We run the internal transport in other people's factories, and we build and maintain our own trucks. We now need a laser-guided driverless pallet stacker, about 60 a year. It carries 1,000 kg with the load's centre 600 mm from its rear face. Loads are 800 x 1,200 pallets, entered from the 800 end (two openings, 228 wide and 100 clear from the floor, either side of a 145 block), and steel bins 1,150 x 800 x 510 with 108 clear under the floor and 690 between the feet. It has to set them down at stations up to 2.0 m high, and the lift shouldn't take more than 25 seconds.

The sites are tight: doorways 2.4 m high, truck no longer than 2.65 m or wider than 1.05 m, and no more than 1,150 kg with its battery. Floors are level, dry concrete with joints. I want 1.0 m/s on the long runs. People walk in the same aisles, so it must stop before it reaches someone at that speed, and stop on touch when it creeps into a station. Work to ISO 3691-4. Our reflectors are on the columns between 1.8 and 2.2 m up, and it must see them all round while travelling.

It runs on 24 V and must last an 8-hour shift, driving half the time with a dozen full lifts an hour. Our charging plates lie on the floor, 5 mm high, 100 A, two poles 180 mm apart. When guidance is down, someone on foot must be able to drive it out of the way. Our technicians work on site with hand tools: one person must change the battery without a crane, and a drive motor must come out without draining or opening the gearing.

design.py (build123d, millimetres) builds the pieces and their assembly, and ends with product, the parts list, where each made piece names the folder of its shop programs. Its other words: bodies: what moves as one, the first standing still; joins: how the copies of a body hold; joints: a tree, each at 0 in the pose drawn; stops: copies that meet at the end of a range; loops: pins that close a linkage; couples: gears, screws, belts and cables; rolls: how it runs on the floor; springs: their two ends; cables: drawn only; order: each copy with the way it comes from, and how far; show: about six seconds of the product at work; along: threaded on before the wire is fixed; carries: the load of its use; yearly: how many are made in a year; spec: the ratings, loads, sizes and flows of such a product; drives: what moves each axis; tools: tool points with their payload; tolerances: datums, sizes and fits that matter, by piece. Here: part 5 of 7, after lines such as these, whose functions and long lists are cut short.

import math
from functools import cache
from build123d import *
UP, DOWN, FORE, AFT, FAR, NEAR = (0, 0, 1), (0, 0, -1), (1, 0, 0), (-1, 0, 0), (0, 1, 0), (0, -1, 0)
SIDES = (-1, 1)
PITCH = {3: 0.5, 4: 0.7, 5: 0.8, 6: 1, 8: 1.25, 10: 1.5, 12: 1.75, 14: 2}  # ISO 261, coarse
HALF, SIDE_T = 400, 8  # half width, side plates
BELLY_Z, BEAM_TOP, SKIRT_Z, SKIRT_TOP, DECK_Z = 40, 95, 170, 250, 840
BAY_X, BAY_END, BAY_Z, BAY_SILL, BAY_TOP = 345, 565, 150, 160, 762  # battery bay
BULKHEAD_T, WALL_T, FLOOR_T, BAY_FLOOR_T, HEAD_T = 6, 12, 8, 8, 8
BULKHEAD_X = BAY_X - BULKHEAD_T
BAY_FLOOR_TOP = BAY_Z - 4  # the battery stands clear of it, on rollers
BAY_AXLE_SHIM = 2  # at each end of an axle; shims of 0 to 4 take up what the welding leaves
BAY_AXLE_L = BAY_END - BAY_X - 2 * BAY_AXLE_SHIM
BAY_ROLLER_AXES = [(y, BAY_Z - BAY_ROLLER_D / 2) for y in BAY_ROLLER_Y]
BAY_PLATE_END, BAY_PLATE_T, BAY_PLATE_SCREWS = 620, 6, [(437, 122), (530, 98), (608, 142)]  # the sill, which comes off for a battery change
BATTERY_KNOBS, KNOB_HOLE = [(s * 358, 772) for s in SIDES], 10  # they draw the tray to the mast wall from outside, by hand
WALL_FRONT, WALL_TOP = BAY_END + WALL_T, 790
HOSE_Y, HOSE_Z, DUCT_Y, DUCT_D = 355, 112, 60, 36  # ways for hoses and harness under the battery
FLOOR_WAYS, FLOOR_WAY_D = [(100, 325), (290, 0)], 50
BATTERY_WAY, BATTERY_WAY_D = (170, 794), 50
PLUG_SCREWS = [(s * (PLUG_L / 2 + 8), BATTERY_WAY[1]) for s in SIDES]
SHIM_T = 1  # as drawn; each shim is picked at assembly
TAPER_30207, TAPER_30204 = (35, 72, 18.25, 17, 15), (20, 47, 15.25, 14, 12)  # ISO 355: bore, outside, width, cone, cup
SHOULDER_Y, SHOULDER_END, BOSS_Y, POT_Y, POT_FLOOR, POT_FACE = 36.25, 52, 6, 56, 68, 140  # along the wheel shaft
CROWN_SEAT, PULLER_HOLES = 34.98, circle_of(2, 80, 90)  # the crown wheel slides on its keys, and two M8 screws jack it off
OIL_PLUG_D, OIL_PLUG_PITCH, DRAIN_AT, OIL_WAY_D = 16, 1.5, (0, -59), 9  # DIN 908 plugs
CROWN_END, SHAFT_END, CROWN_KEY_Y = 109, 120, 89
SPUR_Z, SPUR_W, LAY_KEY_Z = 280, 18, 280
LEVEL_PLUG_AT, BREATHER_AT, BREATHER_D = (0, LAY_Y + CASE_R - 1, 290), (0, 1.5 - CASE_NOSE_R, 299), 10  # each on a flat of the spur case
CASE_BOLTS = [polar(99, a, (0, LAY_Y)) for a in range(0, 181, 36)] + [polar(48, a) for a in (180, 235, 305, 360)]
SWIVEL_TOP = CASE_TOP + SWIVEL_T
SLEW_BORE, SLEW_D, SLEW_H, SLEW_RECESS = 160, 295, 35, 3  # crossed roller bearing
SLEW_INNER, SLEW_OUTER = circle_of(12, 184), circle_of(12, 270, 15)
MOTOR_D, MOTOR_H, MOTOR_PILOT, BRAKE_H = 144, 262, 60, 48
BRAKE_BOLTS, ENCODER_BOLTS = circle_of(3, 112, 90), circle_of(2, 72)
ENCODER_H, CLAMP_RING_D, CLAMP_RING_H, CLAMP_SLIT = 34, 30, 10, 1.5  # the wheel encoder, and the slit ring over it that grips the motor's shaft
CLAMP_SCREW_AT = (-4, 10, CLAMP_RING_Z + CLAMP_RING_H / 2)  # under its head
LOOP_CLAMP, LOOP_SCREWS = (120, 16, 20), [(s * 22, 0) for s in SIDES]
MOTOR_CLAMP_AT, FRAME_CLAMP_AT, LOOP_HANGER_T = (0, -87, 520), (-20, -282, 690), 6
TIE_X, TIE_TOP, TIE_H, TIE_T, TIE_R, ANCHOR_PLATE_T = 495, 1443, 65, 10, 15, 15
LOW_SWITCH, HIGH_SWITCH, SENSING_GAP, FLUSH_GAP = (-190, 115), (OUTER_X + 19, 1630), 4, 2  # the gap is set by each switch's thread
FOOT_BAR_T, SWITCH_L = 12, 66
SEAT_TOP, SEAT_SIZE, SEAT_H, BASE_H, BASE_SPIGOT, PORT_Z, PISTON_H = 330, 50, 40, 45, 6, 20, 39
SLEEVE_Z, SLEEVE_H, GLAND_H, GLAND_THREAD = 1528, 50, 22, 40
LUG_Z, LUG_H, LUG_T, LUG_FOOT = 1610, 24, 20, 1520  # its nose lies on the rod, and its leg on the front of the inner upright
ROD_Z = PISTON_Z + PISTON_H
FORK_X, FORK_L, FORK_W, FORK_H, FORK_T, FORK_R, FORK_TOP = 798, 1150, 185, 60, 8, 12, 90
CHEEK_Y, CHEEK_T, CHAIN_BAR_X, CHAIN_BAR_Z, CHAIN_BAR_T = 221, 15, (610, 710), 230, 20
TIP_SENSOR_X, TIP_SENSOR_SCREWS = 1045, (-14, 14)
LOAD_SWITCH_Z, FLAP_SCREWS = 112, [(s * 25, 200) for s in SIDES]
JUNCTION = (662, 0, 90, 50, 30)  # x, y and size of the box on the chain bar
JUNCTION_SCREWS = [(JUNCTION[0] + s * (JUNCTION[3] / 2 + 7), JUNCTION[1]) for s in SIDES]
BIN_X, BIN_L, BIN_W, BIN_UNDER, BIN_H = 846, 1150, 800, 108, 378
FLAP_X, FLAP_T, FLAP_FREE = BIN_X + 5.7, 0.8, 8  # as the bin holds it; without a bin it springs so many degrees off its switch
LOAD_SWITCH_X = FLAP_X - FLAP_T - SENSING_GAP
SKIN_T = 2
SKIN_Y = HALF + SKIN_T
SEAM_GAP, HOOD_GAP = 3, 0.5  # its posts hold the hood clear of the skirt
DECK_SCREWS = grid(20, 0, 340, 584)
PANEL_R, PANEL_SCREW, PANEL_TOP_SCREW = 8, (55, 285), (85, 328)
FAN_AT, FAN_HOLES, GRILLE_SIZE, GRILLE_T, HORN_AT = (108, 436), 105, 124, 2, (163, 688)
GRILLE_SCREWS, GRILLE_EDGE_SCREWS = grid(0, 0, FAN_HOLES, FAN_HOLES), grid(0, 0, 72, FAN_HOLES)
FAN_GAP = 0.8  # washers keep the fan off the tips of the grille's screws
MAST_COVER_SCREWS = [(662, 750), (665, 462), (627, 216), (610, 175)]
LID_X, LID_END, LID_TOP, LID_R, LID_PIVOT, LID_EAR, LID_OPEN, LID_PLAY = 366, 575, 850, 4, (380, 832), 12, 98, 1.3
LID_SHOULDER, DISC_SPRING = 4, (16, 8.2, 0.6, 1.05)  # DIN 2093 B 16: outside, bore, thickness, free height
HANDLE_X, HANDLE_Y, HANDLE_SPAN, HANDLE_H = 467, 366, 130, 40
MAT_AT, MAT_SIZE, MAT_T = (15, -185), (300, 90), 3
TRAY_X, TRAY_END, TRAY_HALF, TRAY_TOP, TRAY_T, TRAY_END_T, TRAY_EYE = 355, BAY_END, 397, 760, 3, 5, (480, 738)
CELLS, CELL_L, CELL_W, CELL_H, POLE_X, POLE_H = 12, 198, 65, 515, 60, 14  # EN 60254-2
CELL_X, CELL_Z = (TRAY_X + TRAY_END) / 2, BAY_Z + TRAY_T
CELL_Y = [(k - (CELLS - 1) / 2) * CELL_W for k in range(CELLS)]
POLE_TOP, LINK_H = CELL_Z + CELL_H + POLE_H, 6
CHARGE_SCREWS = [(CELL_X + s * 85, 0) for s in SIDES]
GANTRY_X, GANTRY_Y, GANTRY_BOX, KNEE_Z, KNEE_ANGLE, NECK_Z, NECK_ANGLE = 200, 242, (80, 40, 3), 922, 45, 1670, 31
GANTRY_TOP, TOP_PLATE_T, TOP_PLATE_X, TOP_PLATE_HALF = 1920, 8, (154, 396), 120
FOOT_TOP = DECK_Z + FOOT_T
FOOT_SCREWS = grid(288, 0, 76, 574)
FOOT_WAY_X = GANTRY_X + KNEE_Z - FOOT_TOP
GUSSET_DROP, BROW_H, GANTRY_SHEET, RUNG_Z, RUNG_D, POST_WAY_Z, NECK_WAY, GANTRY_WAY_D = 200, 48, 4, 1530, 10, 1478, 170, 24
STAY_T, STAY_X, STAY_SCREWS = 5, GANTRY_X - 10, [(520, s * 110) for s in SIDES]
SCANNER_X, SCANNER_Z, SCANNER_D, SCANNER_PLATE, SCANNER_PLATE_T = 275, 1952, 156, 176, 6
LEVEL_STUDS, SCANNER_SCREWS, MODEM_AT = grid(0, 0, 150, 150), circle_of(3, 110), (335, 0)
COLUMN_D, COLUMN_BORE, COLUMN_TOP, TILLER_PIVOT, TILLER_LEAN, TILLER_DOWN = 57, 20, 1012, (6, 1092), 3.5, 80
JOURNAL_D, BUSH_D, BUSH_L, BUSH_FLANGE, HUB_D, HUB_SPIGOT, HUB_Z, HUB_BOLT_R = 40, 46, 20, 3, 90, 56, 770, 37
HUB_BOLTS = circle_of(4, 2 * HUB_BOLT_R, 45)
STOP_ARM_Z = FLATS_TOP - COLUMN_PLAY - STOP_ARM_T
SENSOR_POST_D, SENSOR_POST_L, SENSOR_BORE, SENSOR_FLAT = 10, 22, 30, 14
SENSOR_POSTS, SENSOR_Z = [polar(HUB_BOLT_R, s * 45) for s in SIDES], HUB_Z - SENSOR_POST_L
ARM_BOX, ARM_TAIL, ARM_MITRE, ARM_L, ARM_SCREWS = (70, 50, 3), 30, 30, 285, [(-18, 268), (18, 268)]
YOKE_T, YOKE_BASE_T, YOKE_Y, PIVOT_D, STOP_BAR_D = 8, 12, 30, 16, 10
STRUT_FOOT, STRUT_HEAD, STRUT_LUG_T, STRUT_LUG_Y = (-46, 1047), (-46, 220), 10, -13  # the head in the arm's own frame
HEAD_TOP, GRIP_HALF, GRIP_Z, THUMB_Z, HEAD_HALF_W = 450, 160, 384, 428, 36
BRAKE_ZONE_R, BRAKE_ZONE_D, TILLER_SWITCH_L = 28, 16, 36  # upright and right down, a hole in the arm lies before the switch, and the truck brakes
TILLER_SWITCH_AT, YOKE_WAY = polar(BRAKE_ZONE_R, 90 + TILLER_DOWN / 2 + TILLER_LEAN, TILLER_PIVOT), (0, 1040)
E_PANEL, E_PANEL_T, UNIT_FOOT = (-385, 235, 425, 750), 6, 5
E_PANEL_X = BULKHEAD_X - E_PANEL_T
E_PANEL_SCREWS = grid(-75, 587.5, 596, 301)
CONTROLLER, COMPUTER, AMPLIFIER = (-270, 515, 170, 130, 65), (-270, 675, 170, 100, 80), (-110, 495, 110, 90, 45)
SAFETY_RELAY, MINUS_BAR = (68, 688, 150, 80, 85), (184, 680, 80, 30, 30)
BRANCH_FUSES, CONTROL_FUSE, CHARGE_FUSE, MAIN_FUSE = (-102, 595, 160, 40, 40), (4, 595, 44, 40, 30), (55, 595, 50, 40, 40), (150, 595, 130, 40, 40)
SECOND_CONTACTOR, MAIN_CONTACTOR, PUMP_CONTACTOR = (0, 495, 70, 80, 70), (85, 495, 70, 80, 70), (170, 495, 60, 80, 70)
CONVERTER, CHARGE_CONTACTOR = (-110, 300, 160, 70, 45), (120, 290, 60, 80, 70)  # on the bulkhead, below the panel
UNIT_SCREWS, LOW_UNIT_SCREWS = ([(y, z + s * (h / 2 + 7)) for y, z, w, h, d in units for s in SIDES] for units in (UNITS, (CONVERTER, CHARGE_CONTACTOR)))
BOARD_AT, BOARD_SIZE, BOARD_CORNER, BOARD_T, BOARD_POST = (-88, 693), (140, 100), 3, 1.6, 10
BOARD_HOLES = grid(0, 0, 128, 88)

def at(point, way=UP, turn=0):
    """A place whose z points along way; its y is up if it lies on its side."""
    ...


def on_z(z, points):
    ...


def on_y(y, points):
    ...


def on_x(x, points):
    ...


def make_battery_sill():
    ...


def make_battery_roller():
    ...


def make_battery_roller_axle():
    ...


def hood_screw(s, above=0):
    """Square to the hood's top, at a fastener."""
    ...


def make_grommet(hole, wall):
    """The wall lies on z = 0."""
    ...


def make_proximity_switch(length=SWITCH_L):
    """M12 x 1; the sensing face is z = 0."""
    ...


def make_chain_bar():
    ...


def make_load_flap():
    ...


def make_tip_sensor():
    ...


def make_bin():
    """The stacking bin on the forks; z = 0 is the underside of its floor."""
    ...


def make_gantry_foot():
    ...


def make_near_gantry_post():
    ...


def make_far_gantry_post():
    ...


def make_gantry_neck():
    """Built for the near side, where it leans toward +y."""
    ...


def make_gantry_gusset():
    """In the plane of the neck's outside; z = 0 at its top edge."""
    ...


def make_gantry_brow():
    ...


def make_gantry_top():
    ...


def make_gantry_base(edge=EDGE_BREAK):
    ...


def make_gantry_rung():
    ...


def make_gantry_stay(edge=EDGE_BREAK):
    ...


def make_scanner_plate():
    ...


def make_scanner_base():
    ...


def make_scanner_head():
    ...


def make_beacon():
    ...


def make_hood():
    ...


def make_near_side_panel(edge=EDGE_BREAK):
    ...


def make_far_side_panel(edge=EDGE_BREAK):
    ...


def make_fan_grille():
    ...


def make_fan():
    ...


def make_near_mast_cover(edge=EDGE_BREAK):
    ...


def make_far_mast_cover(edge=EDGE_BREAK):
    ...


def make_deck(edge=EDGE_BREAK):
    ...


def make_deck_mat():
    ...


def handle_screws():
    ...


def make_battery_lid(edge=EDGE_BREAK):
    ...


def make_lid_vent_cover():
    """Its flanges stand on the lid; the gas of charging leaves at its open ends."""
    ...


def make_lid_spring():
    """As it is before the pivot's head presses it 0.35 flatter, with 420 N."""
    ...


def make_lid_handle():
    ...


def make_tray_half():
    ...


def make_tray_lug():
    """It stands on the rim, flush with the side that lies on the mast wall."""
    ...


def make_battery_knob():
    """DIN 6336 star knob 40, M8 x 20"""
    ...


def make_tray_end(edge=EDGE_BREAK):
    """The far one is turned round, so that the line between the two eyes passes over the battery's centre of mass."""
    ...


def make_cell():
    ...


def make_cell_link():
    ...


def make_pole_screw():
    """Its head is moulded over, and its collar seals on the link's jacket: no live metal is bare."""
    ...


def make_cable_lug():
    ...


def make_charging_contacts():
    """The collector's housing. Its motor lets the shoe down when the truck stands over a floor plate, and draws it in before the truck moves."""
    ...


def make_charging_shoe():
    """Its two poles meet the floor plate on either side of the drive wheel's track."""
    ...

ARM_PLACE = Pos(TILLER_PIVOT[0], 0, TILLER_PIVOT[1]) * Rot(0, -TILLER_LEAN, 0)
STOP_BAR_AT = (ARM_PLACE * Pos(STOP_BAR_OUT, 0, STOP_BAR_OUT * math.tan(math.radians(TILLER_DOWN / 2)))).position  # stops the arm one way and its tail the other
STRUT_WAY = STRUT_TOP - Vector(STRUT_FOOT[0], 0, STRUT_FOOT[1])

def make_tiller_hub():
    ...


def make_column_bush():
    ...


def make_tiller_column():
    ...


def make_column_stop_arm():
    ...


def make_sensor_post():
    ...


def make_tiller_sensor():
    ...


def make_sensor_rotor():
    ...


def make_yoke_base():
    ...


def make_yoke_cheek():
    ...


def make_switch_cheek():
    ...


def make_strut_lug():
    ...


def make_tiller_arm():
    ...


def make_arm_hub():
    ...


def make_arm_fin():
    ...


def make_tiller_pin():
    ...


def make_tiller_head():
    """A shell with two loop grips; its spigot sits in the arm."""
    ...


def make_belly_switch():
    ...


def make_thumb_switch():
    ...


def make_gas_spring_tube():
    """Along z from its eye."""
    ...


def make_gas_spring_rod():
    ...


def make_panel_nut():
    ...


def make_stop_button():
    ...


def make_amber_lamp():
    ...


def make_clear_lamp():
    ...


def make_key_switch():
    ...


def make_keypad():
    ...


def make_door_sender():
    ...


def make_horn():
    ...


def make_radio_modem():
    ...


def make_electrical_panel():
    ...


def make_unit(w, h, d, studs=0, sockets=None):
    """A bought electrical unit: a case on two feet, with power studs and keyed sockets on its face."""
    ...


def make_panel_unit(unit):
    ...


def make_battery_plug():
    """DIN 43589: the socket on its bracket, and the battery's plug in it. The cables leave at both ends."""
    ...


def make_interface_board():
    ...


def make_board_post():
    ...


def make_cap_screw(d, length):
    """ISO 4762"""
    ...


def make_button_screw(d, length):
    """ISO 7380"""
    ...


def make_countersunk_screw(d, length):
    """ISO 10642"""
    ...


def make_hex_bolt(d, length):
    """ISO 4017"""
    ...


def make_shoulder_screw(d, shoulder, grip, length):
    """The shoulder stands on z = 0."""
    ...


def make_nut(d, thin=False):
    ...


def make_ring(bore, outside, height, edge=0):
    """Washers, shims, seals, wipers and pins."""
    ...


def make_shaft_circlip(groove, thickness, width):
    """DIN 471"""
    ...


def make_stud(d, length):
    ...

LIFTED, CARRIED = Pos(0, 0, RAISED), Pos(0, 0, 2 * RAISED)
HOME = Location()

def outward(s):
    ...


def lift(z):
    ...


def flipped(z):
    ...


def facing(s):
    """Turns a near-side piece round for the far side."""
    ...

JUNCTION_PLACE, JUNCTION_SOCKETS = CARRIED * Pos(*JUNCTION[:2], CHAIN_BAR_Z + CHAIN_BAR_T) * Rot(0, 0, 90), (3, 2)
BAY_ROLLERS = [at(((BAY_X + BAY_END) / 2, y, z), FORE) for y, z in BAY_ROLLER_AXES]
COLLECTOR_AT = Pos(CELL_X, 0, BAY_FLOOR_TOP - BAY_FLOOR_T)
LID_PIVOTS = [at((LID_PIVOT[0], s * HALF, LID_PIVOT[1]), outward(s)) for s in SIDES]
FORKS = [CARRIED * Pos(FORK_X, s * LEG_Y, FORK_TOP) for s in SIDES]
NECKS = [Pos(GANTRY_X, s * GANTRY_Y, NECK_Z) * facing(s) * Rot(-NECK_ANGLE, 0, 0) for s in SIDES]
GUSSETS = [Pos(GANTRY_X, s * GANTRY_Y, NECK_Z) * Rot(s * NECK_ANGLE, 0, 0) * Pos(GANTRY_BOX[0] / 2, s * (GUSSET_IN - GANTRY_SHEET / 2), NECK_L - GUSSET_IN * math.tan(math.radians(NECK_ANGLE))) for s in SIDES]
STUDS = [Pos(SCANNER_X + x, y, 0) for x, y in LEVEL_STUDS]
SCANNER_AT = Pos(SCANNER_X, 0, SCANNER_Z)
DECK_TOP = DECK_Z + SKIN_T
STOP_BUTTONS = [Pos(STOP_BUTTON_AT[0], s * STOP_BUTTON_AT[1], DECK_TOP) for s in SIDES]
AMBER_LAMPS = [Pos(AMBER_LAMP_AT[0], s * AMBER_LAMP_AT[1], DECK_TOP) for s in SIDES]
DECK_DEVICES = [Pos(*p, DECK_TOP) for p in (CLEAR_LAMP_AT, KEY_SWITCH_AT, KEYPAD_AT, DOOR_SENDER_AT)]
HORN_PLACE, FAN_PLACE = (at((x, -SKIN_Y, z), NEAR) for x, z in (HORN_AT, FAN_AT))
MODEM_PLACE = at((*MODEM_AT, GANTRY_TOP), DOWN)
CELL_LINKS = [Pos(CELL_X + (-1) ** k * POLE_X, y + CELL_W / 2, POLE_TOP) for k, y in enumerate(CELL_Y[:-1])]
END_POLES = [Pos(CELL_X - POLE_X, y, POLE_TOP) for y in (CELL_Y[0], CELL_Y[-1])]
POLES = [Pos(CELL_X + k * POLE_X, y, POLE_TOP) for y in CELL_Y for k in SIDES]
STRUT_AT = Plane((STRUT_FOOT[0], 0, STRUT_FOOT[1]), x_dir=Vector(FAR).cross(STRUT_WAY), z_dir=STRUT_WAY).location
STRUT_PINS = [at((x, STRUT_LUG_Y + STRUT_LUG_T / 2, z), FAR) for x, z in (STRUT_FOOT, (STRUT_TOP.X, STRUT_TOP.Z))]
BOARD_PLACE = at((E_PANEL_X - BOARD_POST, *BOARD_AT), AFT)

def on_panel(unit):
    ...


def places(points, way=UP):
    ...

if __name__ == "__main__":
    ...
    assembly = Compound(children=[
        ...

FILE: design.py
        CARRIED * lift(CHAIN_BAR_Z) * make_chain_bar(),  # Chain bar-1
        JUNCTION_PLACE * make_unit(*JUNCTION[2:], sockets=JUNCTION_SOCKETS),  # Junction box-1
        *[CARRIED * Pos(*p, CHAIN_BAR_Z + CHAIN_BAR_T + UNIT_FOOT) * make_cap_screw(4, 12) for p in JUNCTION_SCREWS],  # Junction box screw
        CARRIED * at((LOAD_SWITCH_X, 0, LOAD_SWITCH_Z), AFT) * make_proximity_switch(),  # Load switch-1
        CARRIED * Pos(FORK_X, 0, 0) * make_load_flap(),  # Load flap-1
        *[CARRIED * place * make_button_screw(5, 12) for place in places(on_x(FORK_X + FLAP_T, FLAP_SCREWS), FORE)],  # Flap screw
        *[place * Pos(TIP_SENSOR_X, 0, -FORK_T) * make_tip_sensor() for place in FORKS],  # Fork tip sensor
        *[place * at((TIP_SENSOR_X, y, -FORK_T - 15), DOWN) * make_button_screw(4, 20) for place in FORKS for y in TIP_SENSOR_SCREWS],  # Tip sensor screw
        CARRIED * Pos(BIN_X + BIN_L / 2, 0, FORK_TOP) * make_bin(),  # Bin-1

        lift(DECK_Z) * make_gantry_base(),  # Gantry base-1
        *[Pos(FOOT_WAY_X, s * GANTRY_Y, FOOT_TOP) * Rot(0, -KNEE_ANGLE, 0) * make_gantry_foot() for s in SIDES],  # Gantry foot
        Pos(GANTRY_X, -GANTRY_Y, KNEE_Z) * make_near_gantry_post(),  # Near gantry post-1
        Pos(GANTRY_X, GANTRY_Y, KNEE_Z) * make_far_gantry_post(),  # Far gantry post-1
        *[place * make_gantry_neck() for place in NECKS],  # Gantry neck
        *[place * make_gantry_gusset() for place in GUSSETS],  # Gantry gusset
        Pos(GANTRY_X - GANTRY_BOX[0] / 2 + 2 * GANTRY_BOX[2], 0, GANTRY_TOP) * make_gantry_brow(),  # Gantry brow-1
        lift(GANTRY_TOP) * make_gantry_top(),  # Gantry top-1
        Pos(GANTRY_X + 25, 0, RUNG_Z) * make_gantry_rung(),  # Gantry rung-1
        lift(TIE_TOP) * make_gantry_stay(),  # Gantry stay-1
        at((GANTRY_X, GANTRY_Y - GANTRY_BOX[1] / 2, POST_WAY_Z), FAR) * make_grommet(GANTRY_WAY_D, GANTRY_BOX[2]),  # Gantry grommet-1
        NECKS[1] * at((0, GANTRY_BOX[1] / 2, NECK_WAY), NEAR) * make_grommet(GANTRY_WAY_D, GANTRY_BOX[2]),  # Gantry grommet-2
        *[place * make_hex_bolt(8, 20) for place in places(on_z(FOOT_TOP, FOOT_SCREWS))],  # Gantry bolt
        *[place * make_hex_bolt(8, 20) for place in places(on_z(TIE_TOP + STAY_T, STAY_SCREWS))],  # Stay bolt
        *[place * lift(GANTRY_TOP + 45) * make_stud(8, 45) for place in STUDS],  # Levelling stud
        *[place * lift(GANTRY_TOP + TOP_PLATE_T) * make_nut(8) for place in STUDS],  # Stud lock nut
        *[place * flipped(SCANNER_Z - SCANNER_PLATE_T) * make_nut(8) for place in STUDS],  # Levelling nut
        *[place * lift(SCANNER_Z) * make_nut(8) for place in STUDS],  # Scanner plate nut
        SCANNER_AT * make_scanner_plate(),  # Scanner plate-1
        SCANNER_AT * make_scanner_base(),  # Scanner base-1
        SCANNER_AT * make_scanner_head(),  # Scanner head-1
        SCANNER_AT * lift(110) * make_beacon(),  # Beacon-1
        *[SCANNER_AT * place * make_cap_screw(6, 16) for place in places(on_z(-SCANNER_PLATE_T, SCANNER_SCREWS), DOWN)],  # Scanner screw
        MODEM_PLACE * make_radio_modem(),  # Radio modem-1
        MODEM_PLACE * flipped(-TOP_PLATE_T) * make_panel_nut(),  # Modem nut-1

        lift(HOOD_GAP) * make_hood(),  # Hood-1
        *[hood_screw(s, HOOD_GAP) * make_ring(8.4, 36, 3) for s in SIDES],  # Hood washer
        *[hood_screw(s, HOOD_GAP + 3) * make_button_screw(8, 20) for s in SIDES],  # Hood screw
        HOME * make_near_side_panel(),  # Near side panel-1
        HOME * make_far_side_panel(),  # Far side panel-1
        *[at((PANEL_SCREW[0], s * SKIN_Y, PANEL_SCREW[1]), outward(s)) * make_button_screw(6, 10) for s in SIDES],  # Panel screw
        *[Pos(PANEL_TOP_SCREW[0], s * PANEL_TOP_SCREW[1], DECK_TOP) * make_button_screw(6, 10) for s in SIDES],  # Panel top screw
        FAN_PLACE * make_fan_grille(),  # Fan grille-1
        *[FAN_PLACE * Pos(*p) * flipped(-SKIN_T) * make_ring(4.3, 9, FAN_GAP) for p in GRILLE_SCREWS],  # Fan washer
        FAN_PLACE * flipped(-SKIN_T - FAN_GAP) * make_fan(),  # Fan-1
        *[FAN_PLACE * Pos(*p, GRILLE_T) * make_button_screw(4, 35) for p in GRILLE_SCREWS],  # Fan screw
        *[FAN_PLACE * Pos(*p, GRILLE_T) * make_button_screw(3, 4) for p in GRILLE_EDGE_SCREWS],  # Grille screw
        *[FAN_PLACE * Pos(*p) * flipped(-SKIN_T - FAN_GAP - 25) * make_nut(4) for p in GRILLE_SCREWS],  # Fan nut
        HORN_PLACE * make_horn(),  # Horn-1
        *[place * make_stop_button() for place in STOP_BUTTONS],  # Emergency stop button
        *[place * make_amber_lamp() for place in AMBER_LAMPS],  # Amber lamp
        *[place * flipped(-SKIN_T) * make_panel_nut() for place in STOP_BUTTONS + AMBER_LAMPS + [HORN_PLACE]],  # Side panel nut
        HOME * make_deck(),  # Deck-1
        *[place * make_button_screw(6, 10) for place in places(on_z(DECK_TOP, DECK_SCREWS))],  # Deck screw
        Pos(*MAT_AT, DECK_TOP) * make_deck_mat(),  # Deck mat-1
        DECK_DEVICES[0] * make_clear_lamp(),  # Clear lamp-1
        DECK_DEVICES[1] * make_key_switch(),  # Key switch-1
        DECK_DEVICES[2] * make_keypad(),  # Keypad-1
        DECK_DEVICES[3] * make_door_sender(),  # Door sender-1
        *[place * flipped(-SKIN_T) * make_panel_nut() for place in DECK_DEVICES],  # Deck nut
        HOME * make_near_mast_cover(),  # Near mast cover-1
        HOME * make_far_mast_cover(),  # Far mast cover-1
        *[at((x, s * SKIN_Y, z), outward(s)) * make_button_screw(6, 10) for s in SIDES for x, z in MAST_COVER_SCREWS],  # Mast cover screw
        HOME * make_battery_lid(),  # Battery lid-1
        lift(LID_TOP) * make_lid_vent_cover(),  # Lid vent cover-1
        *[place * make_ring(8.2, 2 * LID_EAR, LID_PLAY) for place in LID_PIVOTS],  # Lid friction washer
        *[place * lift(LID_PLAY + SKIN_T) * make_lid_spring() for place in LID_PIVOTS],  # Lid spring
        *[place * make_shoulder_screw(6, 8, LID_SHOULDER, 7.5) for place in LID_PIVOTS],  # Lid pivot
        *[Pos(HANDLE_X, s * HANDLE_Y, LID_TOP) * make_lid_handle() for s in SIDES],  # Lid handle
        *[place * make_button_screw(6, 12) for place in places(on_z(LID_TOP - SKIN_T, handle_screws()), DOWN)],  # Handle screw

        *[Pos(CELL_X, 0, 0) * facing(s) * make_tray_half() for s in SIDES],  # Tray half
        *[Pos(CELL_X, s * (TRAY_HALF - TRAY_END_T / 2), 0) * facing(s) * make_tray_end() for s in SIDES],  # Tray end
        *[Pos(CELL_X, y, CELL_Z) * make_cell() for y in CELL_Y],  # Battery cell
        *[place * make_cell_link() for place in CELL_LINKS],  # Cell link
        *[place * make_cable_lug() for place in END_POLES],  # Battery lug
        *[place * lift(LINK_H) * make_pole_screw() for place in POLES],  # Pole screw
        *[Pos(TRAY_END, y, 0) * make_tray_lug() for y, z in BATTERY_KNOBS],  # Tray lug
        *[place * make_battery_knob() for place in places(on_x(WALL_FRONT, BATTERY_KNOBS), FORE)],  # Battery knob
        *[place * make_battery_roller() for place in BAY_ROLLERS],  # Battery roller
        *[place * make_battery_roller_axle() for place in BAY_ROLLERS],  # Battery roller axle
        *[place * make_ring(8.1, 14, BAY_AXLE_SHIM) for x, way in ((BAY_X, FORE), (BAY_END, AFT)) for place in places(on_x(x, BAY_ROLLER_AXES), way)],  # Battery roller shim
        *[place * make_button_screw(8, 25) for x, way in ((BULKHEAD_X, AFT), (WALL_FRONT, FORE)) for place in places(on_x(x, BAY_ROLLER_AXES), way)],  # Battery roller screw
        *[Pos(0, s * (HALF + BAY_PLATE_T / 2), 0) * make_battery_sill() for s in SIDES],  # Battery sill
        *[at((x, s * (HALF + BAY_PLATE_T), z), outward(s)) * make_button_screw(6, 16) for s in SIDES for x, z in BAY_PLATE_SCREWS],  # Battery sill screw
        COLLECTOR_AT * make_charging_contacts(),  # Charging contacts-1
        COLLECTOR_AT * make_charging_shoe(),  # Charging shoe-1
        *[place * make_button_screw(6, 12) for place in places(on_z(BAY_FLOOR_TOP - BAY_FLOOR_T - 6, CHARGE_SCREWS), DOWN)],  # Charging contact screw
        at((BAY_X, 0, BATTERY_WAY[1]), FORE) * make_battery_plug(),  # Battery plug-1
        *[place * make_cap_screw(6, 12) for place in places(on_x(BAY_X + UNIT_FOOT, PLUG_SCREWS), FORE)],  # Battery plug screw

        HOME * make_tiller_hub(),  # Tiller hub-1
        *[place * make_countersunk_screw(6, 20) for place in places(on_z(DECK_Z, HUB_BOLTS))],  # Tiller hub screw
        *[place * make_column_bush() for place in (lift(DECK_Z), flipped(HUB_Z))],  # Column bush
        HOME * make_tiller_column(),  # Tiller column-1
        lift(STOP_ARM_Z) * make_column_stop_arm(),  # Column stop arm-1
        lift(STOP_ARM_Z - 1.8) * make_shaft_circlip(37.5, 1.75, 4.4),  # Column circlip-1
        *[Pos(*p, HUB_Z) * make_sensor_post() for p in SENSOR_POSTS],  # Sensor post
        lift(SENSOR_Z) * make_tiller_sensor(),  # Tiller potentiometer-1
        lift(SENSOR_Z) * make_sensor_rotor(),  # Tiller potentiometer rotor-1
        *[place * make_cap_screw(4, 10) for place in places(on_z(SENSOR_Z - 3, SENSOR_POSTS), DOWN)],  # Potentiometer screw
        lift(COLUMN_TOP) * make_yoke_base(),  # Yoke base-1
        Pos(0, -YOKE_Y, 0) * make_yoke_cheek(),  # Yoke cheek-1
        Pos(0, YOKE_Y, 0) * make_switch_cheek(),  # Switch cheek-1
        at((TILLER_SWITCH_AT[0], ARM_BOX[1] / 2 + FLUSH_GAP, TILLER_SWITCH_AT[1]), FAR) * make_proximity_switch(TILLER_SWITCH_L),  # Tiller switch-1
        Pos(0, STRUT_LUG_Y, 0) * make_strut_lug(),  # Strut lug-1
        at((STOP_BAR_AT.X, -35, STOP_BAR_AT.Z), FAR) * make_ring(0, STOP_BAR_D, 70),  # Tiller stop bar-1
        at((TILLER_PIVOT[0], 0, TILLER_PIVOT[1]), NEAR) * make_tiller_pin(),  # Tiller pin-1
        at((TILLER_PIVOT[0], YOKE_Y + YOKE_T / 2 + 0.15, TILLER_PIVOT[1]), FAR) * make_shaft_circlip(15.2, 1, 2.2),  # Tiller circlip-1
        ARM_PLACE * make_tiller_arm(),  # Tiller arm-1
        ARM_PLACE * at((0, 0, 0), FAR) * make_arm_hub(),  # Arm hub-1
        ARM_PLACE * Pos(0, STRUT_LUG_Y, 0) * make_arm_fin(),  # Arm fin-1
        ARM_PLACE * make_tiller_head(),  # Tiller head-1
        *[ARM_PLACE * place * make_button_screw(5, 55) for place in places(on_y(-ARM_BOX[1] / 2, ARM_SCREWS), NEAR)],  # Tiller head screw
        *[ARM_PLACE * place * make_nut(5) for place in places(on_y(ARM_BOX[1] / 2, ARM_SCREWS), FAR)],  # Tiller head nut
        ARM_PLACE * lift(HEAD_TOP) * make_belly_switch(),  # Belly switch-1
        *[ARM_PLACE * at((0, s * HEAD_HALF_W, THUMB_Z), outward(s)) * make_thumb_switch() for s in SIDES],  # Thumb switch
        STRUT_AT * flipped(STRUT_WAY.length) * make_gas_spring_tube(),  # Gas spring tube-1
        STRUT_AT * make_gas_spring_rod(),  # Gas spring rod-1
        *[place * make_ring(6.2, 11, 4.8) for place in STRUT_PINS],  # Gas spring spacer
        *[place * make_shoulder_screw(5, 6, 11.2, 9) for place in STRUT_PINS],  # Gas spring pin

        Pos(E_PANEL_X, 0, 0) * make_electrical_panel(),  # Electrical panel-1
        *[place * make_cap_screw(6, 12) for place in places(on_x(E_PANEL_X, E_PANEL_SCREWS), AFT)],  # Electrical panel screw
        on_panel(CONTROLLER) * make_panel_unit(CONTROLLER),  # Traction controller-1
        on_panel(COMPUTER) * make_panel_unit(COMPUTER),  # Vehicle computer-1
        on_panel(AMPLIFIER) * make_panel_unit(AMPLIFIER),  # Steering amplifier-1
        on_panel(CONVERTER) * make_panel_unit(CONVERTER),  # DC converter-1
        on_panel(SAFETY_RELAY) * make_panel_unit(SAFETY_RELAY),  # Safety relay-1
        on_panel(CONTROL_FUSE) * make_panel_unit(CONTROL_FUSE),  # Control fuse-1
        on_panel(MAIN_CONTACTOR) * make_panel_unit(MAIN_CONTACTOR),  # Main contactor-1
        on_panel(SECOND_CONTACTOR) * make_panel_unit(SECOND_CONTACTOR),  # Main contactor-2
        on_panel(PUMP_CONTACTOR) * make_panel_unit(PUMP_CONTACTOR),  # Pump contactor-1
        on_panel(CHARGE_CONTACTOR) * make_panel_unit(CHARGE_CONTACTOR),  # Charge contactor-1
        on_panel(CHARGE_FUSE) * make_panel_unit(CHARGE_FUSE),  # Charge fuse-1
        on_panel(MAIN_FUSE) * make_panel_unit(MAIN_FUSE),  # Main fuse-1
        on_panel(BRANCH_FUSES) * make_panel_unit(BRANCH_FUSES),  # Branch fuses-1
        on_panel(MINUS_BAR) * make_panel_unit(MINUS_BAR),  # Minus bar-1
        *[place * make_cap_screw(4, 10) for place in places(on_x(E_PANEL_X - UNIT_FOOT, UNIT_SCREWS) + on_x(BULKHEAD_X - UNIT_FOOT, LOW_UNIT_SCREWS), AFT)],  # Unit screw
        *[BOARD_PLACE * Pos(*p, -BOARD_POST) * make_board_post() for p in BOARD_HOLES],  # Board post
        BOARD_PLACE * make_interface_board(),  # Interface board-1
        *[BOARD_PLACE * Pos(*p, BOARD_T) * make_cap_screw(4, 8) for p in BOARD_HOLES],  # Board screw
    ])


# ---- The product

ORANGE, DARK, BLACK = "#f29a2e paint", "#253344 paint", "#16181c plastic"
S235, S355, DC01, C45 = "mild steel S235", "structural steel S355", "steel DC01", "steel C45"
CASE_STEEL, FREE_STEEL, ALUMINIUM = "case-hardening steel 16MnCr5", "free-cutting steel 11SMnPb30", "aluminium 6061-T6"


def made(material, finish, *names):
    return {name: {"folder": name.lower().replace(" ", "_"), "material": material, "finish": finish} for name in names}


def bought(title, material, finish, grams, **more):
    return {"bought": title, "material": material, "finish": finish, "grams": grams, **more}


def standard(title, *names):
    return {name: {"bought": title} for name in names}


def threads(d, points, way, depth, male=False, pitch=None):
    return [{"male": male, "d": d, "pitch": pitch or PITCH[d], "from": list(p), "to": list(Vector(p) + Vector(way) * depth)} for p in points]


def clip(title, grams):
    return bought(title, "spring steel", "blackened steel", grams, flexible=True)


def key(size, grams):
    return bought(f"parallel key DIN6885 A {size}", "steel C45", "steel", grams)


def device(title, finish, grams, depth=16):
    return bought(title, "PC", finish, grams, threads=threads(22, [(0, 0, 0)], DOWN, depth, True, 1.5))


def unit(title, finish, grams):
    return bought(title, "PC", finish, grams)


def ball_bearing(size, name):
    return standard(f"BEARING {size}", f"{name} bearing inner ring", f"{name} bearing outer ring")


ORIGIN = [(0, 0, 0)]
CASTOR = "sprung support castor 125 x 50, polyurethane, 400 kg"
DRIVE_WHEEL = "drive wheel 250 x 80, polyurethane on iron, five holes"
BEVEL_SET = "spiral bevel gear set 7:41, module 3.5, hardened and lapped, marked with its mounting distances, two M8 puller threads"
SLEWING = "bolted crossed roller bearing 160 x 295 x 35, sealed, static 173 kN"
TRACTION = "traction motor 24 V DC, separately excited, 1.5 kW at 2000 rpm, 7.2 N m, 2500 rpm at most, with shaft seal"
BRAKE = "spring-applied brake 16 N m, 24 V 25 W, bore 20, 128 x 48, with hand release and varistor"
WHEEL_ENCODER = "incremental hollow-shaft safety encoder with clamping ring, bore 10, two channels, 500 lines, 24 V, with a second output"
STEERING = "planetary gear motor 24 V 250 W, 50:1, 35 N m, 56 rpm, with encoder"
ANGLE_ENCODER = "multi-turn absolute safety encoder on a bearing block, two channels and CAN, 24 V"
SCANNER = "laser navigation scanner with its motor, encoder and beacon, 24 V 15 W, 360 degrees"
POTENTIOMETER = "hollow-shaft potentiometer 5 kilohm, bore 30 with a flat"
MAST_ROLLER = "mast roller bearing 25 x 69.6 x 26, in grades of 69.0 to 70.2, sealed and greased for life, static 40 kN"
BAY_ROLLER = "conveyor roller 40 x 196 on an axle 15 x 216 with M8 ends, ball bearings, 160 kg"
COLLECTOR = "extending current collector 24 V 100 A, two sprung poles, with a self-locking linear actuator 24 V 12 W, 100 N, 24 stroke"
GAS_SPRING = "gas spring 200 N, 6/15, 100 stroke, two eyes"
PROXIMITY = bought("inductive proximity switch M12 x 1, range 8 mm, 24 V", "brass", "nickel", 30, threads=threads(12, ORIGIN, UP, SWITCH_L - 6, True, 1))
PANEL_NUT = bought("panel nut M22 x 1.5", "PA6", "grey plastic", 3, threads=threads(22, ORIGIN, UP, 6, pitch=1.5))
SPRING_PIN = bought("spring pin ISO8752 5 x 35", "spring steel", "blackened steel", 3.4)
EDGE = "pressure-sensitive switching edge 70 x 38, two channels, 24 V"

PIECES = {
    **made(S355, DARK, "Leg", "Middle sill", "Side sill", "Mast wall", "Side plate", "Drive plate", "Battery sill"),
    **made(S235, DARK, "Leg nose", "Bulkhead", "Battery floor", "Floor plate", "Skirt", "Bumper beam", "Drive web", "Steering stop", "Head plate", "Deck rib", "Hood post",
           "Nose block", "Drive seat", "Cable hanger"),
    **made(S355, "zinc steel", "Bogie link", "Column stop arm"),
    **made(C45, "blackened steel", "Bogie pivot", "Roller axle", "Tiller pin"),
    **made("aluminium 6063-T6", "aluminium", "Side rail", "Front rail"),
    **made("ductile iron", "grey paint", "Gear leg"),
    **made(S355, "blackened steel", "Spur case", "Swivel plate"),
    **made(ALUMINIUM, "aluminium", "Gear cover", "Tiller hub"),
    **made("alloy steel 42CrMo4", "steel", "Wheel shaft", "Ring gear"),
    **made(CASE_STEEL, "steel", "Spur wheel", "Motor pinion", "Steering pinion"),
    **made(FREE_STEEL, "steel", "Bearing spacer"),
    **dict.fromkeys(("Roller spacer", "Hub spacer"), {"folder": "roller_spacer", "material": FREE_STEEL, "finish": "blackened steel"}),
    **made(S355, ORANGE, "Near outer upright", "Far outer upright", "Mast beam", "Anchor plate", "Cylinder seat", "Near inner upright", "Far inner upright", "Inner foot bar", "Pulley hanger",
           "Ram lug", "Mast stub", "Carriage stub", "Pulley stub", "Heel plate", "Fork", "Fork rib", "Carriage gusset", "Top bar", "Carriage cheek", "Chain bar", "Load stop", "Carriage stop"),
    **made(S235, ORANGE, "Cross tie", "Guard boss", "Head band", "Gantry base", "Gantry foot", "Near gantry post", "Far gantry post", "Gantry neck", "Gantry gusset", "Gantry brow",
           "Gantry top", "Gantry rung", "Gantry stay", "Scanner plate", "Tray half", "Tray end", "Chain keeper", "Fork conduit"),
    **made("PC", "clear", "Guard"),
    **made("acetal (POM)", "white plastic", "Thrust pad"),
    **made(C45, "blackened steel", "Chain pulley"),
    **made("alloy steel 42CrMo4", "zinc steel", "Chain anchor"),
    **made(S355, DARK, "Cylinder base", "Barrel", "Cylinder head"),
    **made("phosphor bronze", "tin", "Gland"),
    **made("phosphor bronze", "bronze", "Piston"),
    **made("hardened shaft steel", "chrome", "Piston rod"),
    **made(DC01, "zinc steel", "Cylinder strap"),
    **made("stainless spring steel 301", "stainless steel", "Load flap"),
    **made("ABS", "#f29a2e plastic", "Hood"),
    **made(DC01, ORANGE, "Near side panel", "Far side panel", "Deck", "Near mast cover", "Far mast cover", "Battery lid"),
    **made(DC01, "black paint", "Fan grille"),
    **made("rubber NBR", "dark grey rubber", "Deck mat"),
    **made(S355, DARK, "Tiller column", "Yoke base", "Yoke cheek", "Switch cheek", "Strut lug", "Tiller arm", "Arm hub", "Arm fin"),
    **made("PA12", BLACK, "Tiller head"),
    **made("aluminium 5052-H32", "aluminium", "Electrical panel"),
    **made("FR4", "green", "Interface board"),
    **made(S355, ORANGE, "Head beam"), **made(S235, ORANGE, "Height vane", "Tray lug"), **made(DC01, ORANGE, "Lid vent cover"), **made(FREE_STEEL, "steel", "Wheel bearing spacer"),

    "Load roller": bought("load roller 74 x 70, polyurethane on steel, seats for 6204", "polyurethane on steel", "#5a4038 plastic", 750),
    "Cable clip": bought("cable clip for 8 mm, M5 insert", "PA6", "black plastic", 6, threads=threads(5, ORIGIN, UP, 10)),
    "Cord clip": bought("cable clip for 5 mm, with a rubber liner", "PA6", "black plastic", 6),
    "Cord grip": bought("split cable grip for 5 mm, with a rubber liner and an M6 insert", "PA6", "black plastic", 14, threads=threads(6, ORIGIN, UP, 14)),
    "Cord grip guide": bought("shoulder screw 8 x 100, M6", "steel", "zinc steel", 45, threads=threads(6, ORIGIN, DOWN, 11, True)),
    "Cord spring": bought("compression spring 1 x 11.5, free length 100, 0.5 N/mm", "spring steel", "zinc steel", 4),
    "Cable clamp": bought("split strain-relief clamp for seven cables, 4 to 10 mm", "PA6", "black plastic", 40),

    **{f"{name} grommet": bought(f"grommet for a hole of {hole} in {wall} mm, epdm", "rubber", "black rubber", grams)
       for name, hole, wall, grams in (("Bulkhead", DUCT_D, BULKHEAD_T, 5), ("Battery cable", BATTERY_WAY_D, BULKHEAD_T, 7), ("Mast wall", DUCT_D, WALL_T, 7),
                                       ("Floor", FLOOR_WAY_D, FLOOR_T, 8), ("Gantry", GANTRY_WAY_D, GANTRY_BOX[2], 2))},
    "Axle pin": SPRING_PIN, "Pivot pin": SPRING_PIN,
    "Castor plate": bought(CASTOR, "steel", "zinc steel", 850), "Castor fork": bought(CASTOR, "steel", "zinc steel", 900),
    "Castor wheel": bought(CASTOR, "polyurethane on iron", "#5a4038 plastic", 2000),
    "Side switching edge": bought(EDGE + ", 980 long", "rubber EPDM", "black rubber", 1350), "Front switching edge": bought(EDGE + ", 940 long", "rubber EPDM", "black rubber", 1300),
    "Safety scanner": bought("safety laser scanner 24 V 5 W, 275 degrees, protective field 4 m, two outputs, switched field sets", "aluminium", "yellow paint", 1150),
    "Drive plate shim": bought("shim washer 13 x 30 x 1", "steel", "steel", 4), "Pad shim": bought("shim ring DIN 988 13 x 19 x 2", "steel", "steel", 2.4),
    "Battery roller shim": bought("shim ring DIN 988 8 x 14 x 2", "steel", "zinc steel", 1.6),
    "Crown shim": bought("shim ring DIN 988 35 x 45 x 1", "steel", "steel", 5), "Pinion shim": bought("shim ring DIN 988 37 x 47 x 1", "steel", "steel", 5),
    "Wheel bearing cup": bought("taper roller bearing ISO 355 30207", "bearing steel 100Cr6", "ground steel", 106),
    "Wheel bearing cone": bought("taper roller bearing ISO 355 30207", "bearing steel 100Cr6", "ground steel", 214),
    "Pinion bearing cup": bought("taper roller bearing ISO 355 30204", "bearing steel 100Cr6", "ground steel", 42),
    "Pinion bearing cone": bought("taper roller bearing ISO 355 30204", "bearing steel 100Cr6", "ground steel", 80),
    "Wheel shaft seal": bought("shaft seal DIN 3760 A 50 x 72 x 8, NBR", "rubber", "black rubber", 37),
    "Crown wheel": bought(BEVEL_SET, "case-hardened steel", "steel", 2100, threads=threads(8, on_z(SHOULDER_END + TAPER_30207[2] + SHIM_T + 3, PULLER_HOLES), UP, 12)),
    "Bevel pinion": bought(BEVEL_SET, "case-hardened steel", "steel", 330, threads=threads(17, [(0, 0, SPUR_Z + SPUR_W - 1)], UP, 8, True, 1)),
    "Wheel shaft nut": bought("self-locking slotted nut KM6 M30 x 1.5", "steel", "steel", 43, threads=threads(30, ORIGIN, UP, 7, pitch=1.5)),
    "Pinion nut": bought("self-locking slotted nut KM3 M17 x 1", "steel", "steel", 13, threads=threads(17, ORIGIN, UP, 5, pitch=1)),
    "Oil plug": bought("screw plug DIN908 M16 x 1.5, coated seal", "steel", "zinc steel", 22, threads=threads(OIL_PLUG_D, ORIGIN, DOWN, 11, True, OIL_PLUG_PITCH)),
    "Breather": bought("gearbox breather valve M10 x 1 with splash guard, coated seal", "brass", "brass", 18, threads=threads(BREATHER_D, ORIGIN, DOWN, 8, True, 1)),
    "Drive wheel centre": bought(DRIVE_WHEEL, "cast iron", "grey paint", 5500), "Drive tyre": bought(DRIVE_WHEEL, "polyurethane", "#5a4038 plastic", 1500),
    "Crown key": key("10 x 8 x 32", 19), "Spur key": key("6 x 6 x 28", 8), "Motor key": key("5 x 5 x 16", 3), "Brake key": key("6 x 6 x 20", 5), "Steering key": key("6 x 6 x 20", 5),
    "Traction motor": bought(TRACTION, "steel", "grey paint", 13000,
                             threads=threads(6, on_z(MOTOR_H, BRAKE_BOLTS), DOWN, 16) + threads(5, [(x, MOTOR_CLAMP_AT[1], MOTOR_CLAMP_AT[2] - SWIVEL_TOP) for x, _ in LOOP_SCREWS], FAR, 14)),
    "Traction rotor": bought(TRACTION, "steel", "steel", 7000),
    "Brake body": bought(BRAKE, "steel", "zinc steel", 2340, threads=threads(4, on_z(BRAKE_H, ENCODER_BOLTS), DOWN, 10)), "Brake disc": bought(BRAKE, "steel", "dark grey", 255),
    "Wheel encoder": bought(WHEEL_ENCODER, "aluminium", "black paint", 160),
    "Wheel encoder hub": bought(WHEEL_ENCODER, "steel", "steel", 90, threads=threads(4, [(CLAMP_SLIT / 2, *CLAMP_SCREW_AT[1:])], FORE, 9)),
    "Slewing bearing inner ring": bought(SLEWING, "bearing steel", "ground steel", 4854),
    "Slewing bearing outer ring": bought(SLEWING, "bearing steel", "ground steel", 6546, threads=threads(10, on_z(SLEW_H, SLEW_OUTER), DOWN, SLEW_H)),
    "Steering motor": bought(STEERING, "steel", "black paint", 5600), "Steering motor shaft": bought(STEERING, "steel", "steel", 350),
    "Steering encoder": bought(ANGLE_ENCODER, "aluminium", "aluminium", 750), "Steering encoder shaft": bought(ANGLE_ENCODER, "steel", "steel", 350),
    "Hydraulic unit": bought("hydraulic power unit 24 V 2.2 kW, 7 l/min, 3 l tank with filter, check valve, 140 bar relief valve, proportional lowering valve", "steel", "dark grey paint", 18000),
    "Motor circlip": clip("shaft circlip DIN 471 14 x 1", 0.5), "Steering circlip": clip("shaft circlip DIN 471 20 x 1.2", 1.3), "Pulley stub circlip": clip("shaft circlip DIN 471 30 x 1.5", 3.3),
    "Piston circlip": clip("shaft circlip DIN 471 25 x 1.2", 1.8),
    "Stub circlip": clip("shaft circlip DIN 471 25 x 1.2", 1.8), "Column circlip": clip("shaft circlip DIN 471 40 x 1.75", 6), "Tiller circlip": clip("shaft circlip DIN 471 16 x 1", 0.7),
    "Pulley circlip": clip("bore circlip DIN 472 62 x 2", 11),
    "Wiper": bought("rod wiper 25 x 33 x 5, nbr", "rubber", "black rubber", 2),
    "Piston seal": bought("piston U-cup 25 x 35 x 7, polyurethane, 400 bar", "rubber", "blue rubber", 3),
    "Hose-burst valve": bought("hose-burst valve in an elbow, M14 x 1.5, 250 bar", "steel", "zinc steel", 90, threads=threads(14, [(0, 0, -1)], DOWN, 10, True, 1.5)),
    "Draw-wire encoder": bought("draw-wire encoder 2500 mm, absolute, CAN, 24 V", "aluminium", "black paint", 600),
    "Bottom limit switch": PROXIMITY, "Load switch": PROXIMITY,
    "Top limit switch": {**PROXIMITY, "bought": "inductive proximity switch M12 x 1, for flush mounting in steel, range 4 mm, 24 V"},
    "Tiller switch": bought("inductive safety switch M12 x 1, for flush mounting in steel, range 4 mm, two outputs, 24 V", "brass", "nickel", 20,
                            threads=threads(12, ORIGIN, UP, TILLER_SWITCH_L - 6, True, 1)),
    "Height switch": unit("inductive safety switch 28 x 30 x 85, range 8 mm, two outputs, 24 V", "black plastic", 110),
    "Junction box": unit("sensor junction box, six ports", "grey plastic", 90),
    "Fork tip sensor": unit("photoelectric sensor 24 V, diffuse", "black plastic", 35),
    "Bin": bought("steel stacking bin 1150 x 800 x 510", "steel", "#a4b0c0 paint", 55000, prop=True),
    "Scanner base": bought(SCANNER, "aluminium", "black paint", 2200, threads=threads(6, on_z(0, SCANNER_SCREWS), UP, 14)),
    "Scanner head": bought(SCANNER, "aluminium", "black paint", 900), "Beacon": bought(SCANNER, "PC", "#d8222e plastic", 90),
    "Radio modem": device("radio modem 24 V with aerial", "light grey plastic", 300, 14),
    "Modem nut": PANEL_NUT, "Side panel nut": PANEL_NUT, "Deck nut": PANEL_NUT,
    "Mast washer": bought("wedge-lock washer pair 13 x 25.4 x 3.4", "steel", "zinc steel", 9),
    "Hood washer": bought("cover washer 8.4 x 36 x 3", "PA6", "black plastic", 3),
    "Fan": bought("axial fan 120 x 120 x 25, 24 V 5 W, 135 m3/h", "PBT", "black plastic", 160),
    "Horn": device("panel horn 24 V 3 W", "black plastic", 60, 30),
    "Emergency stop button": device("emergency stop button, 40 mm mushroom, latching, two break contacts", "#d8222e plastic", 56),
    "Amber lamp": device("indicator lamp 24 V 5 W, amber", "#c8481c plastic", 90),
    "Clear lamp": device("flashing lamp 24 V 5 W, clear", "#c4c8d8 plastic", 110),
    "Key switch": device("panel key switch 22 mm, off, automatic, manual, and a sprung override", "#b8cce0 plastic", 60, 40),
    "Keypad": device("keypad terminal 24 V, CAN", "light grey plastic", 250),
    "Door sender": device("infrared door sender 24 V", "white plastic", 50),
    "Lid pivot": bought("shoulder screw 8 x 4, M6", "steel", "zinc steel", 5, threads=threads(6, ORIGIN, DOWN, 7.5, True)),
    "Lid friction washer": bought("friction washer 8.2 x 24 x 1.3, brake lining", "phenolic laminate", "dark grey plastic", 1),
    "Lid spring": clip("disc spring DIN 2093 B 16, 16 x 8.2 x 0.6", 0.7),
    "Gas spring spacer": bought("spacer 6.2 x 11 x 4.8", "PA6", "black plastic", 0.4),
    "Gas spring pin": bought("shoulder screw 6 x 11.2, M5", "steel", "zinc steel", 6, threads=threads(5, ORIGIN, DOWN, 9, True)),
    "Lid handle": bought("bridge handle, 130 between two M6 inserts", "PA6", "black plastic", 70, threads=threads(6, [(s * HANDLE_SPAN / 2, 0, 0) for s in SIDES], UP, 14)),
    "Battery cell": bought("lead-acid traction battery cell 2 V 315 Ah, 3 PzS", "PP", "dark grey plastic", 18000, threads=threads(10, [(s * POLE_X, 0, CELL_H + POLE_H) for s in SIDES], DOWN, 18)),
    "Cell link": bought("insulated cell connector 70 mm2", "copper", "black plastic", 90),
    "Battery lug": bought("insulated pole lug 70 mm2, M10", "copper", "red plastic", 60),
    "Pole screw": bought("insulated pole screw M10 x 20, its head moulded over", "steel", "black plastic", 28, threads=threads(10, ORIGIN, DOWN, 20, True)),
    "Battery knob": bought("star knob 40, M8x20 stud, DIN 6336", "PA6", "black plastic", 28, threads=threads(8, ORIGIN, DOWN, 20, True)),
    "Battery roller": bought(BAY_ROLLER, "steel", "zinc steel", 450),
    "Battery roller axle": bought(BAY_ROLLER, "steel", "zinc steel", 200, threads=[thread for s in SIDES for thread in threads(8, [(0, 0, s * BAY_AXLE_L / 2)], (0, 0, -s), 22)]),
    "Charging contacts": bought(COLLECTOR, "PA6", "dark grey plastic", 1200), "Charging shoe": bought(COLLECTOR, "copper on PA6", "copper", 800),
    "Column bush": bought("flanged sintered bush 40 x 46 x 20", "sintered bronze", "bronze", 70),
    "Sensor post": bought("round standoff 10 x 22, M6 male, M4 female", "steel", "zinc steel", 14, threads=threads(6, ORIGIN, UP, 10, True) + threads(4, [(0, 0, -SENSOR_POST_L)], UP, 10)),
    "Tiller potentiometer": bought(POTENTIOMETER, "PA6", "black plastic", 70), "Tiller potentiometer rotor": bought(POTENTIOMETER, "PA6", "grey plastic", 20),
    "Belly switch": unit("belly switch for tiller heads, 24 V, 2 NC", "#d8222e plastic", 70),
    "Thumb switch": unit("thumb switch for tiller heads, travel and lift, 24 V", "#d8222e plastic", 40),
    "Gas spring tube": bought(GAS_SPRING, "steel", "black paint", 70), "Gas spring rod": bought(GAS_SPRING, "steel", "chrome", 36),
    "Traction controller": unit("traction controller 24 V 200 A, separately excited, encoder input, CAN", "black plastic", 2400),
    "Vehicle computer": unit("vehicle computer 24 V 20 W, CAN", "grey plastic", 1500),
    "Steering amplifier": unit("servo amplifier 24 V 30 A, CAN", "blue plastic", 600),
    "DC converter": unit("isolated DC converter 24 V to 24 V, 12.5 A, with enable input", "grey plastic", 700),
    "Safety relay": unit("configurable safety relay 24 V, two channels, with speed and angle monitor, contactor feedback and CAN, outputs of 2 A", "yellow plastic", 750),
    "Control fuse": unit("fuse 20 A in its holder", "black plastic", 60), "Charge fuse": unit("fuse 125 A in its holder", "black plastic", 110), "Main fuse": unit("fuse 315 A in its holder", "black plastic", 300),
    "Branch fuses": unit("fuse block 400 A with fuses of 160 A, 40 A and 160 A", "black plastic", 360),
    "Main contactor": unit("contactor 24 V 350 A, coil 12 W, with mirror contact", "black plastic", 950), "Pump contactor": unit("contactor 24 V 200 A, coil 12 W", "black plastic", 650),
    "Charge contactor": unit("contactor 24 V 200 A, coil 12 W", "black plastic", 650), "Minus bar": unit("insulated bus bar 400 A, four studs M8", "black plastic", 200),
    "Battery plug": unit("battery plug and socket 320 A, DIN 43589", "grey plastic", 800),
    "Board post": bought("hexagon standoff M4 x 10, male and female", "brass", "nickel", 4, threads=threads(4, ORIGIN, DOWN, 5.5, True) + threads(4, [(0, 0, BOARD_POST)], DOWN, 8)),
    "Track bearing inner ring": bought(MAST_ROLLER, "bearing steel 100Cr6", "ground steel", 60), "Track roller": bought(MAST_ROLLER, "bearing steel 100Cr6", "ground steel", 530),
    "Chain pin": bought("anchor pin for leaf chain LH1023, 5.96 x 28.5, hardened", "alloy steel", "blackened steel", 7), "Chain pin circlip": clip("shaft circlip DIN 471 6 x 0.7", 0.1),
    "Tiller stop bar": bought("hardened dowel pin ISO 8734 10 x 70", "bearing steel 100Cr6", "ground steel", 43),
    **ball_bearing(6204, "Load"), **ball_bearing(6206, "Pulley"),
    **standard("ORING 154.6x3", "Cover seal"), **standard("ORING 57x2", "Motor seal"), **standard("ISO2338 6x20", "Case dowel", "Ring dowel"), **standard("ISO2338 8x20", "Leg dowel"),
    **standard("ISO4762 M4x8", "Board screw"), **standard("ISO4762 M4x10", "Wheel encoder screw", "Potentiometer screw", "Unit screw"), **standard("ISO4762 M4x12", "Junction box screw", "Encoder clamp screw"),
    **standard("ISO4762 M4x35", "Height switch screw"), **standard("ISO4762 M5x25", "Cord clip screw"), **standard("ISO4762 M5x30", "Cable clamp screw"),
    **standard("ISO4762 M6x10", "Strap screw"), **standard("ISO4762 M6x12", "Electrical panel screw", "Battery plug screw", "Safety scanner screw"), **standard("ISO4762 M6x16", "Scanner screw"),
    **standard("ISO4762 M6x20", "Gear cover screw", "Steering screw"), **standard("ISO4762 M6x60", "Brake screw"),
    **standard("ISO4762 M8x16", "Hydraulic unit screw"), **standard("ISO4762 M8x60", "Case screw"),
    **standard("ISO4762 M10x25", "Gear leg screw"), **standard("ISO4762 M10x30", "Outer ring screw"), **standard("ISO4762 M10x40", "Rod screw"), **standard("ISO4762 M10x70", "Inner ring screw"),
    **standard("ISO4762 M10x90", "Motor screw"), **standard("ISO4762 M12x30", "Mast bolt"), **standard("ISO4762 M12x35", "Drive plate screw"),
    **standard("ISO7380 M3x4", "Grille screw"), **standard("ISO7380 M6x16", "Battery sill screw"), **standard("ISO7380 M8x25", "Battery roller screw"),
    **standard("ISO7380 M4x20", "Tip sensor screw"), **standard("ISO7380 M4x35", "Fan screw"), **standard("ISO7380 M5x16", "Clip screw"), **standard("ISO7380 M5x55", "Tiller head screw"),
    **standard("ISO7380 M5x12", "Side rail screw", "Front rail screw", "Draw-wire screw", "Flap screw"),
    **standard("ISO7380 M6x10", "Panel screw", "Panel top screw", "Deck screw", "Mast cover screw"), **standard("ISO7380 M6x12", "Handle screw", "Guard screw", "Charging contact screw"),
    **standard("ISO7380 M8x16", "Castor screw"), **standard("ISO7380 M8x20", "Hood screw"),
    **standard("ISO10642 M6x20", "Tiller hub screw"), **standard("ISO10642 M12x35", "Steering stop screw"),
    **standard("ISO4017 M8x12", "Mast screw"), **standard("ISO4017 M8x20", "Gantry bolt", "Stay bolt"), **standard("ISO4017 M10x25", "Wheel bolt"),
    **standard("ROD M8x45", "Levelling stud"), **standard("ISO7089 M4", "Fan washer"), **standard("ISO7089 M6", "Guard washer"),
    **standard("ISO4032 M4", "Fan nut"), **standard("ISO4032 M5", "Tiller head nut"), **standard("ISO4032 M8", "Stud lock nut", "Levelling nut", "Scanner plate nut"),
    **standard("ISO4032 M12", "Cylinder nut"), **standard("ISO4035 M12x1", "Switch nut"), **standard("ISO4032 M14", "Anchor nut", "Anchor lock nut"),
}
PIECES["Hood screw"]["finish"] = "blackened steel"
PIECES["Load flap"]["flexible"] = True
PIECES["Gland"]["threads"] = threads(GLAND_THREAD, [(0, 0, -3)], DOWN, 15, True, 1.5)
PIECES["Cylinder head"]["threads"] = threads(GLAND_THREAD, [(0, 0, SLEEVE_H)], DOWN, 18, pitch=1.5)
PIECES["Cylinder base"]["threads"] = threads(12, [(0, 0, 6 - SEAT_H)], DOWN, 20, True)
PIECES["Wheel shaft"]["threads"] = threads(30, [(0, 0, CROWN_END)], UP, SHAFT_END - CROWN_END, True, 1.5)
PIECES["Piston"]["threads"] = threads(12, [(0, 0, PISTON_H + 3)], UP, 15, True)
PIECES["Piston rod"]["threads"] = threads(12, ORIGIN, UP, 22) + threads(10, [(0, 0, LUG_Z - ROD_Z)], DOWN, 19)


def each(name, last=1, first=1):
    return [f"{name}-{k}" for k in range(first, last + 1)]


def one(*names, k=1):
    return [f"{name}-{k}" for name in names]


def pair(name, k):
    """The two copies that belong to the kth wheel, bogie or side."""
    return each(name, 2 * k, 2 * k - 1)


BOTH, FOUR, EIGHT = (1, 2), (1, 2, 3, 4), range(1, 9)
SIDE_NAME = {1: "near", 2: "far"}
OUTWARD = {1: NEAR, 2: FAR}
INWARD = {1: FAR, 2: NEAR}
STUBS = each("Mast stub", 4) + each("Carriage stub", 4)
TRACK_SIDE = {k: 1 + (k - 1) // 2 % 2 for k in EIGHT}

BODIES = {
    "frame": [],
    "drive unit": [*one("Gear leg", "Wheel shaft seal", "Gear cover", "Cover seal", "Breather", "Spur case", "Swivel plate", "Traction motor", "Motor seal", "Brake body", "Wheel encoder", "Ring gear",
                        "Slewing bearing inner ring", "Leg dowel", "Cable clamp"), *each("Cable clamp screw", 2), *each("Wheel bearing cup", 2), *each("Gear cover screw", 6), *each("Pinion bearing cup", 2),
                   *each("Gear leg screw", 4), *each("Case dowel", 2), *each("Case screw", len(CASE_BOLTS)), *each("Motor screw", 4), *each("Brake screw", 3), *each("Wheel encoder screw", 2),
                   *each("Ring dowel", 2), *each("Inner ring screw", 8), *each("Oil plug", 2), *each("Pinion shim", 2)],
    "drive wheel": [*one("Wheel shaft", "Wheel bearing spacer", "Crown shim", "Crown wheel", "Wheel shaft nut", "Drive wheel centre", "Drive tyre"), *each("Crown key", 2), *each("Wheel bearing cone", 2), *each("Wheel bolt", 5)],
    "pinion shaft": [*one("Bevel pinion", "Bearing spacer", "Hub spacer", "Spur key", "Spur wheel", "Pinion nut"), *each("Pinion bearing cone", 2)],
    "traction rotor": one("Traction rotor", "Motor key", "Motor pinion", "Motor circlip", "Brake key", "Brake disc", "Wheel encoder hub", "Encoder clamp screw"),
    "steering motor shaft": one("Steering motor shaft", "Steering key", "Steering pinion", "Steering circlip"),
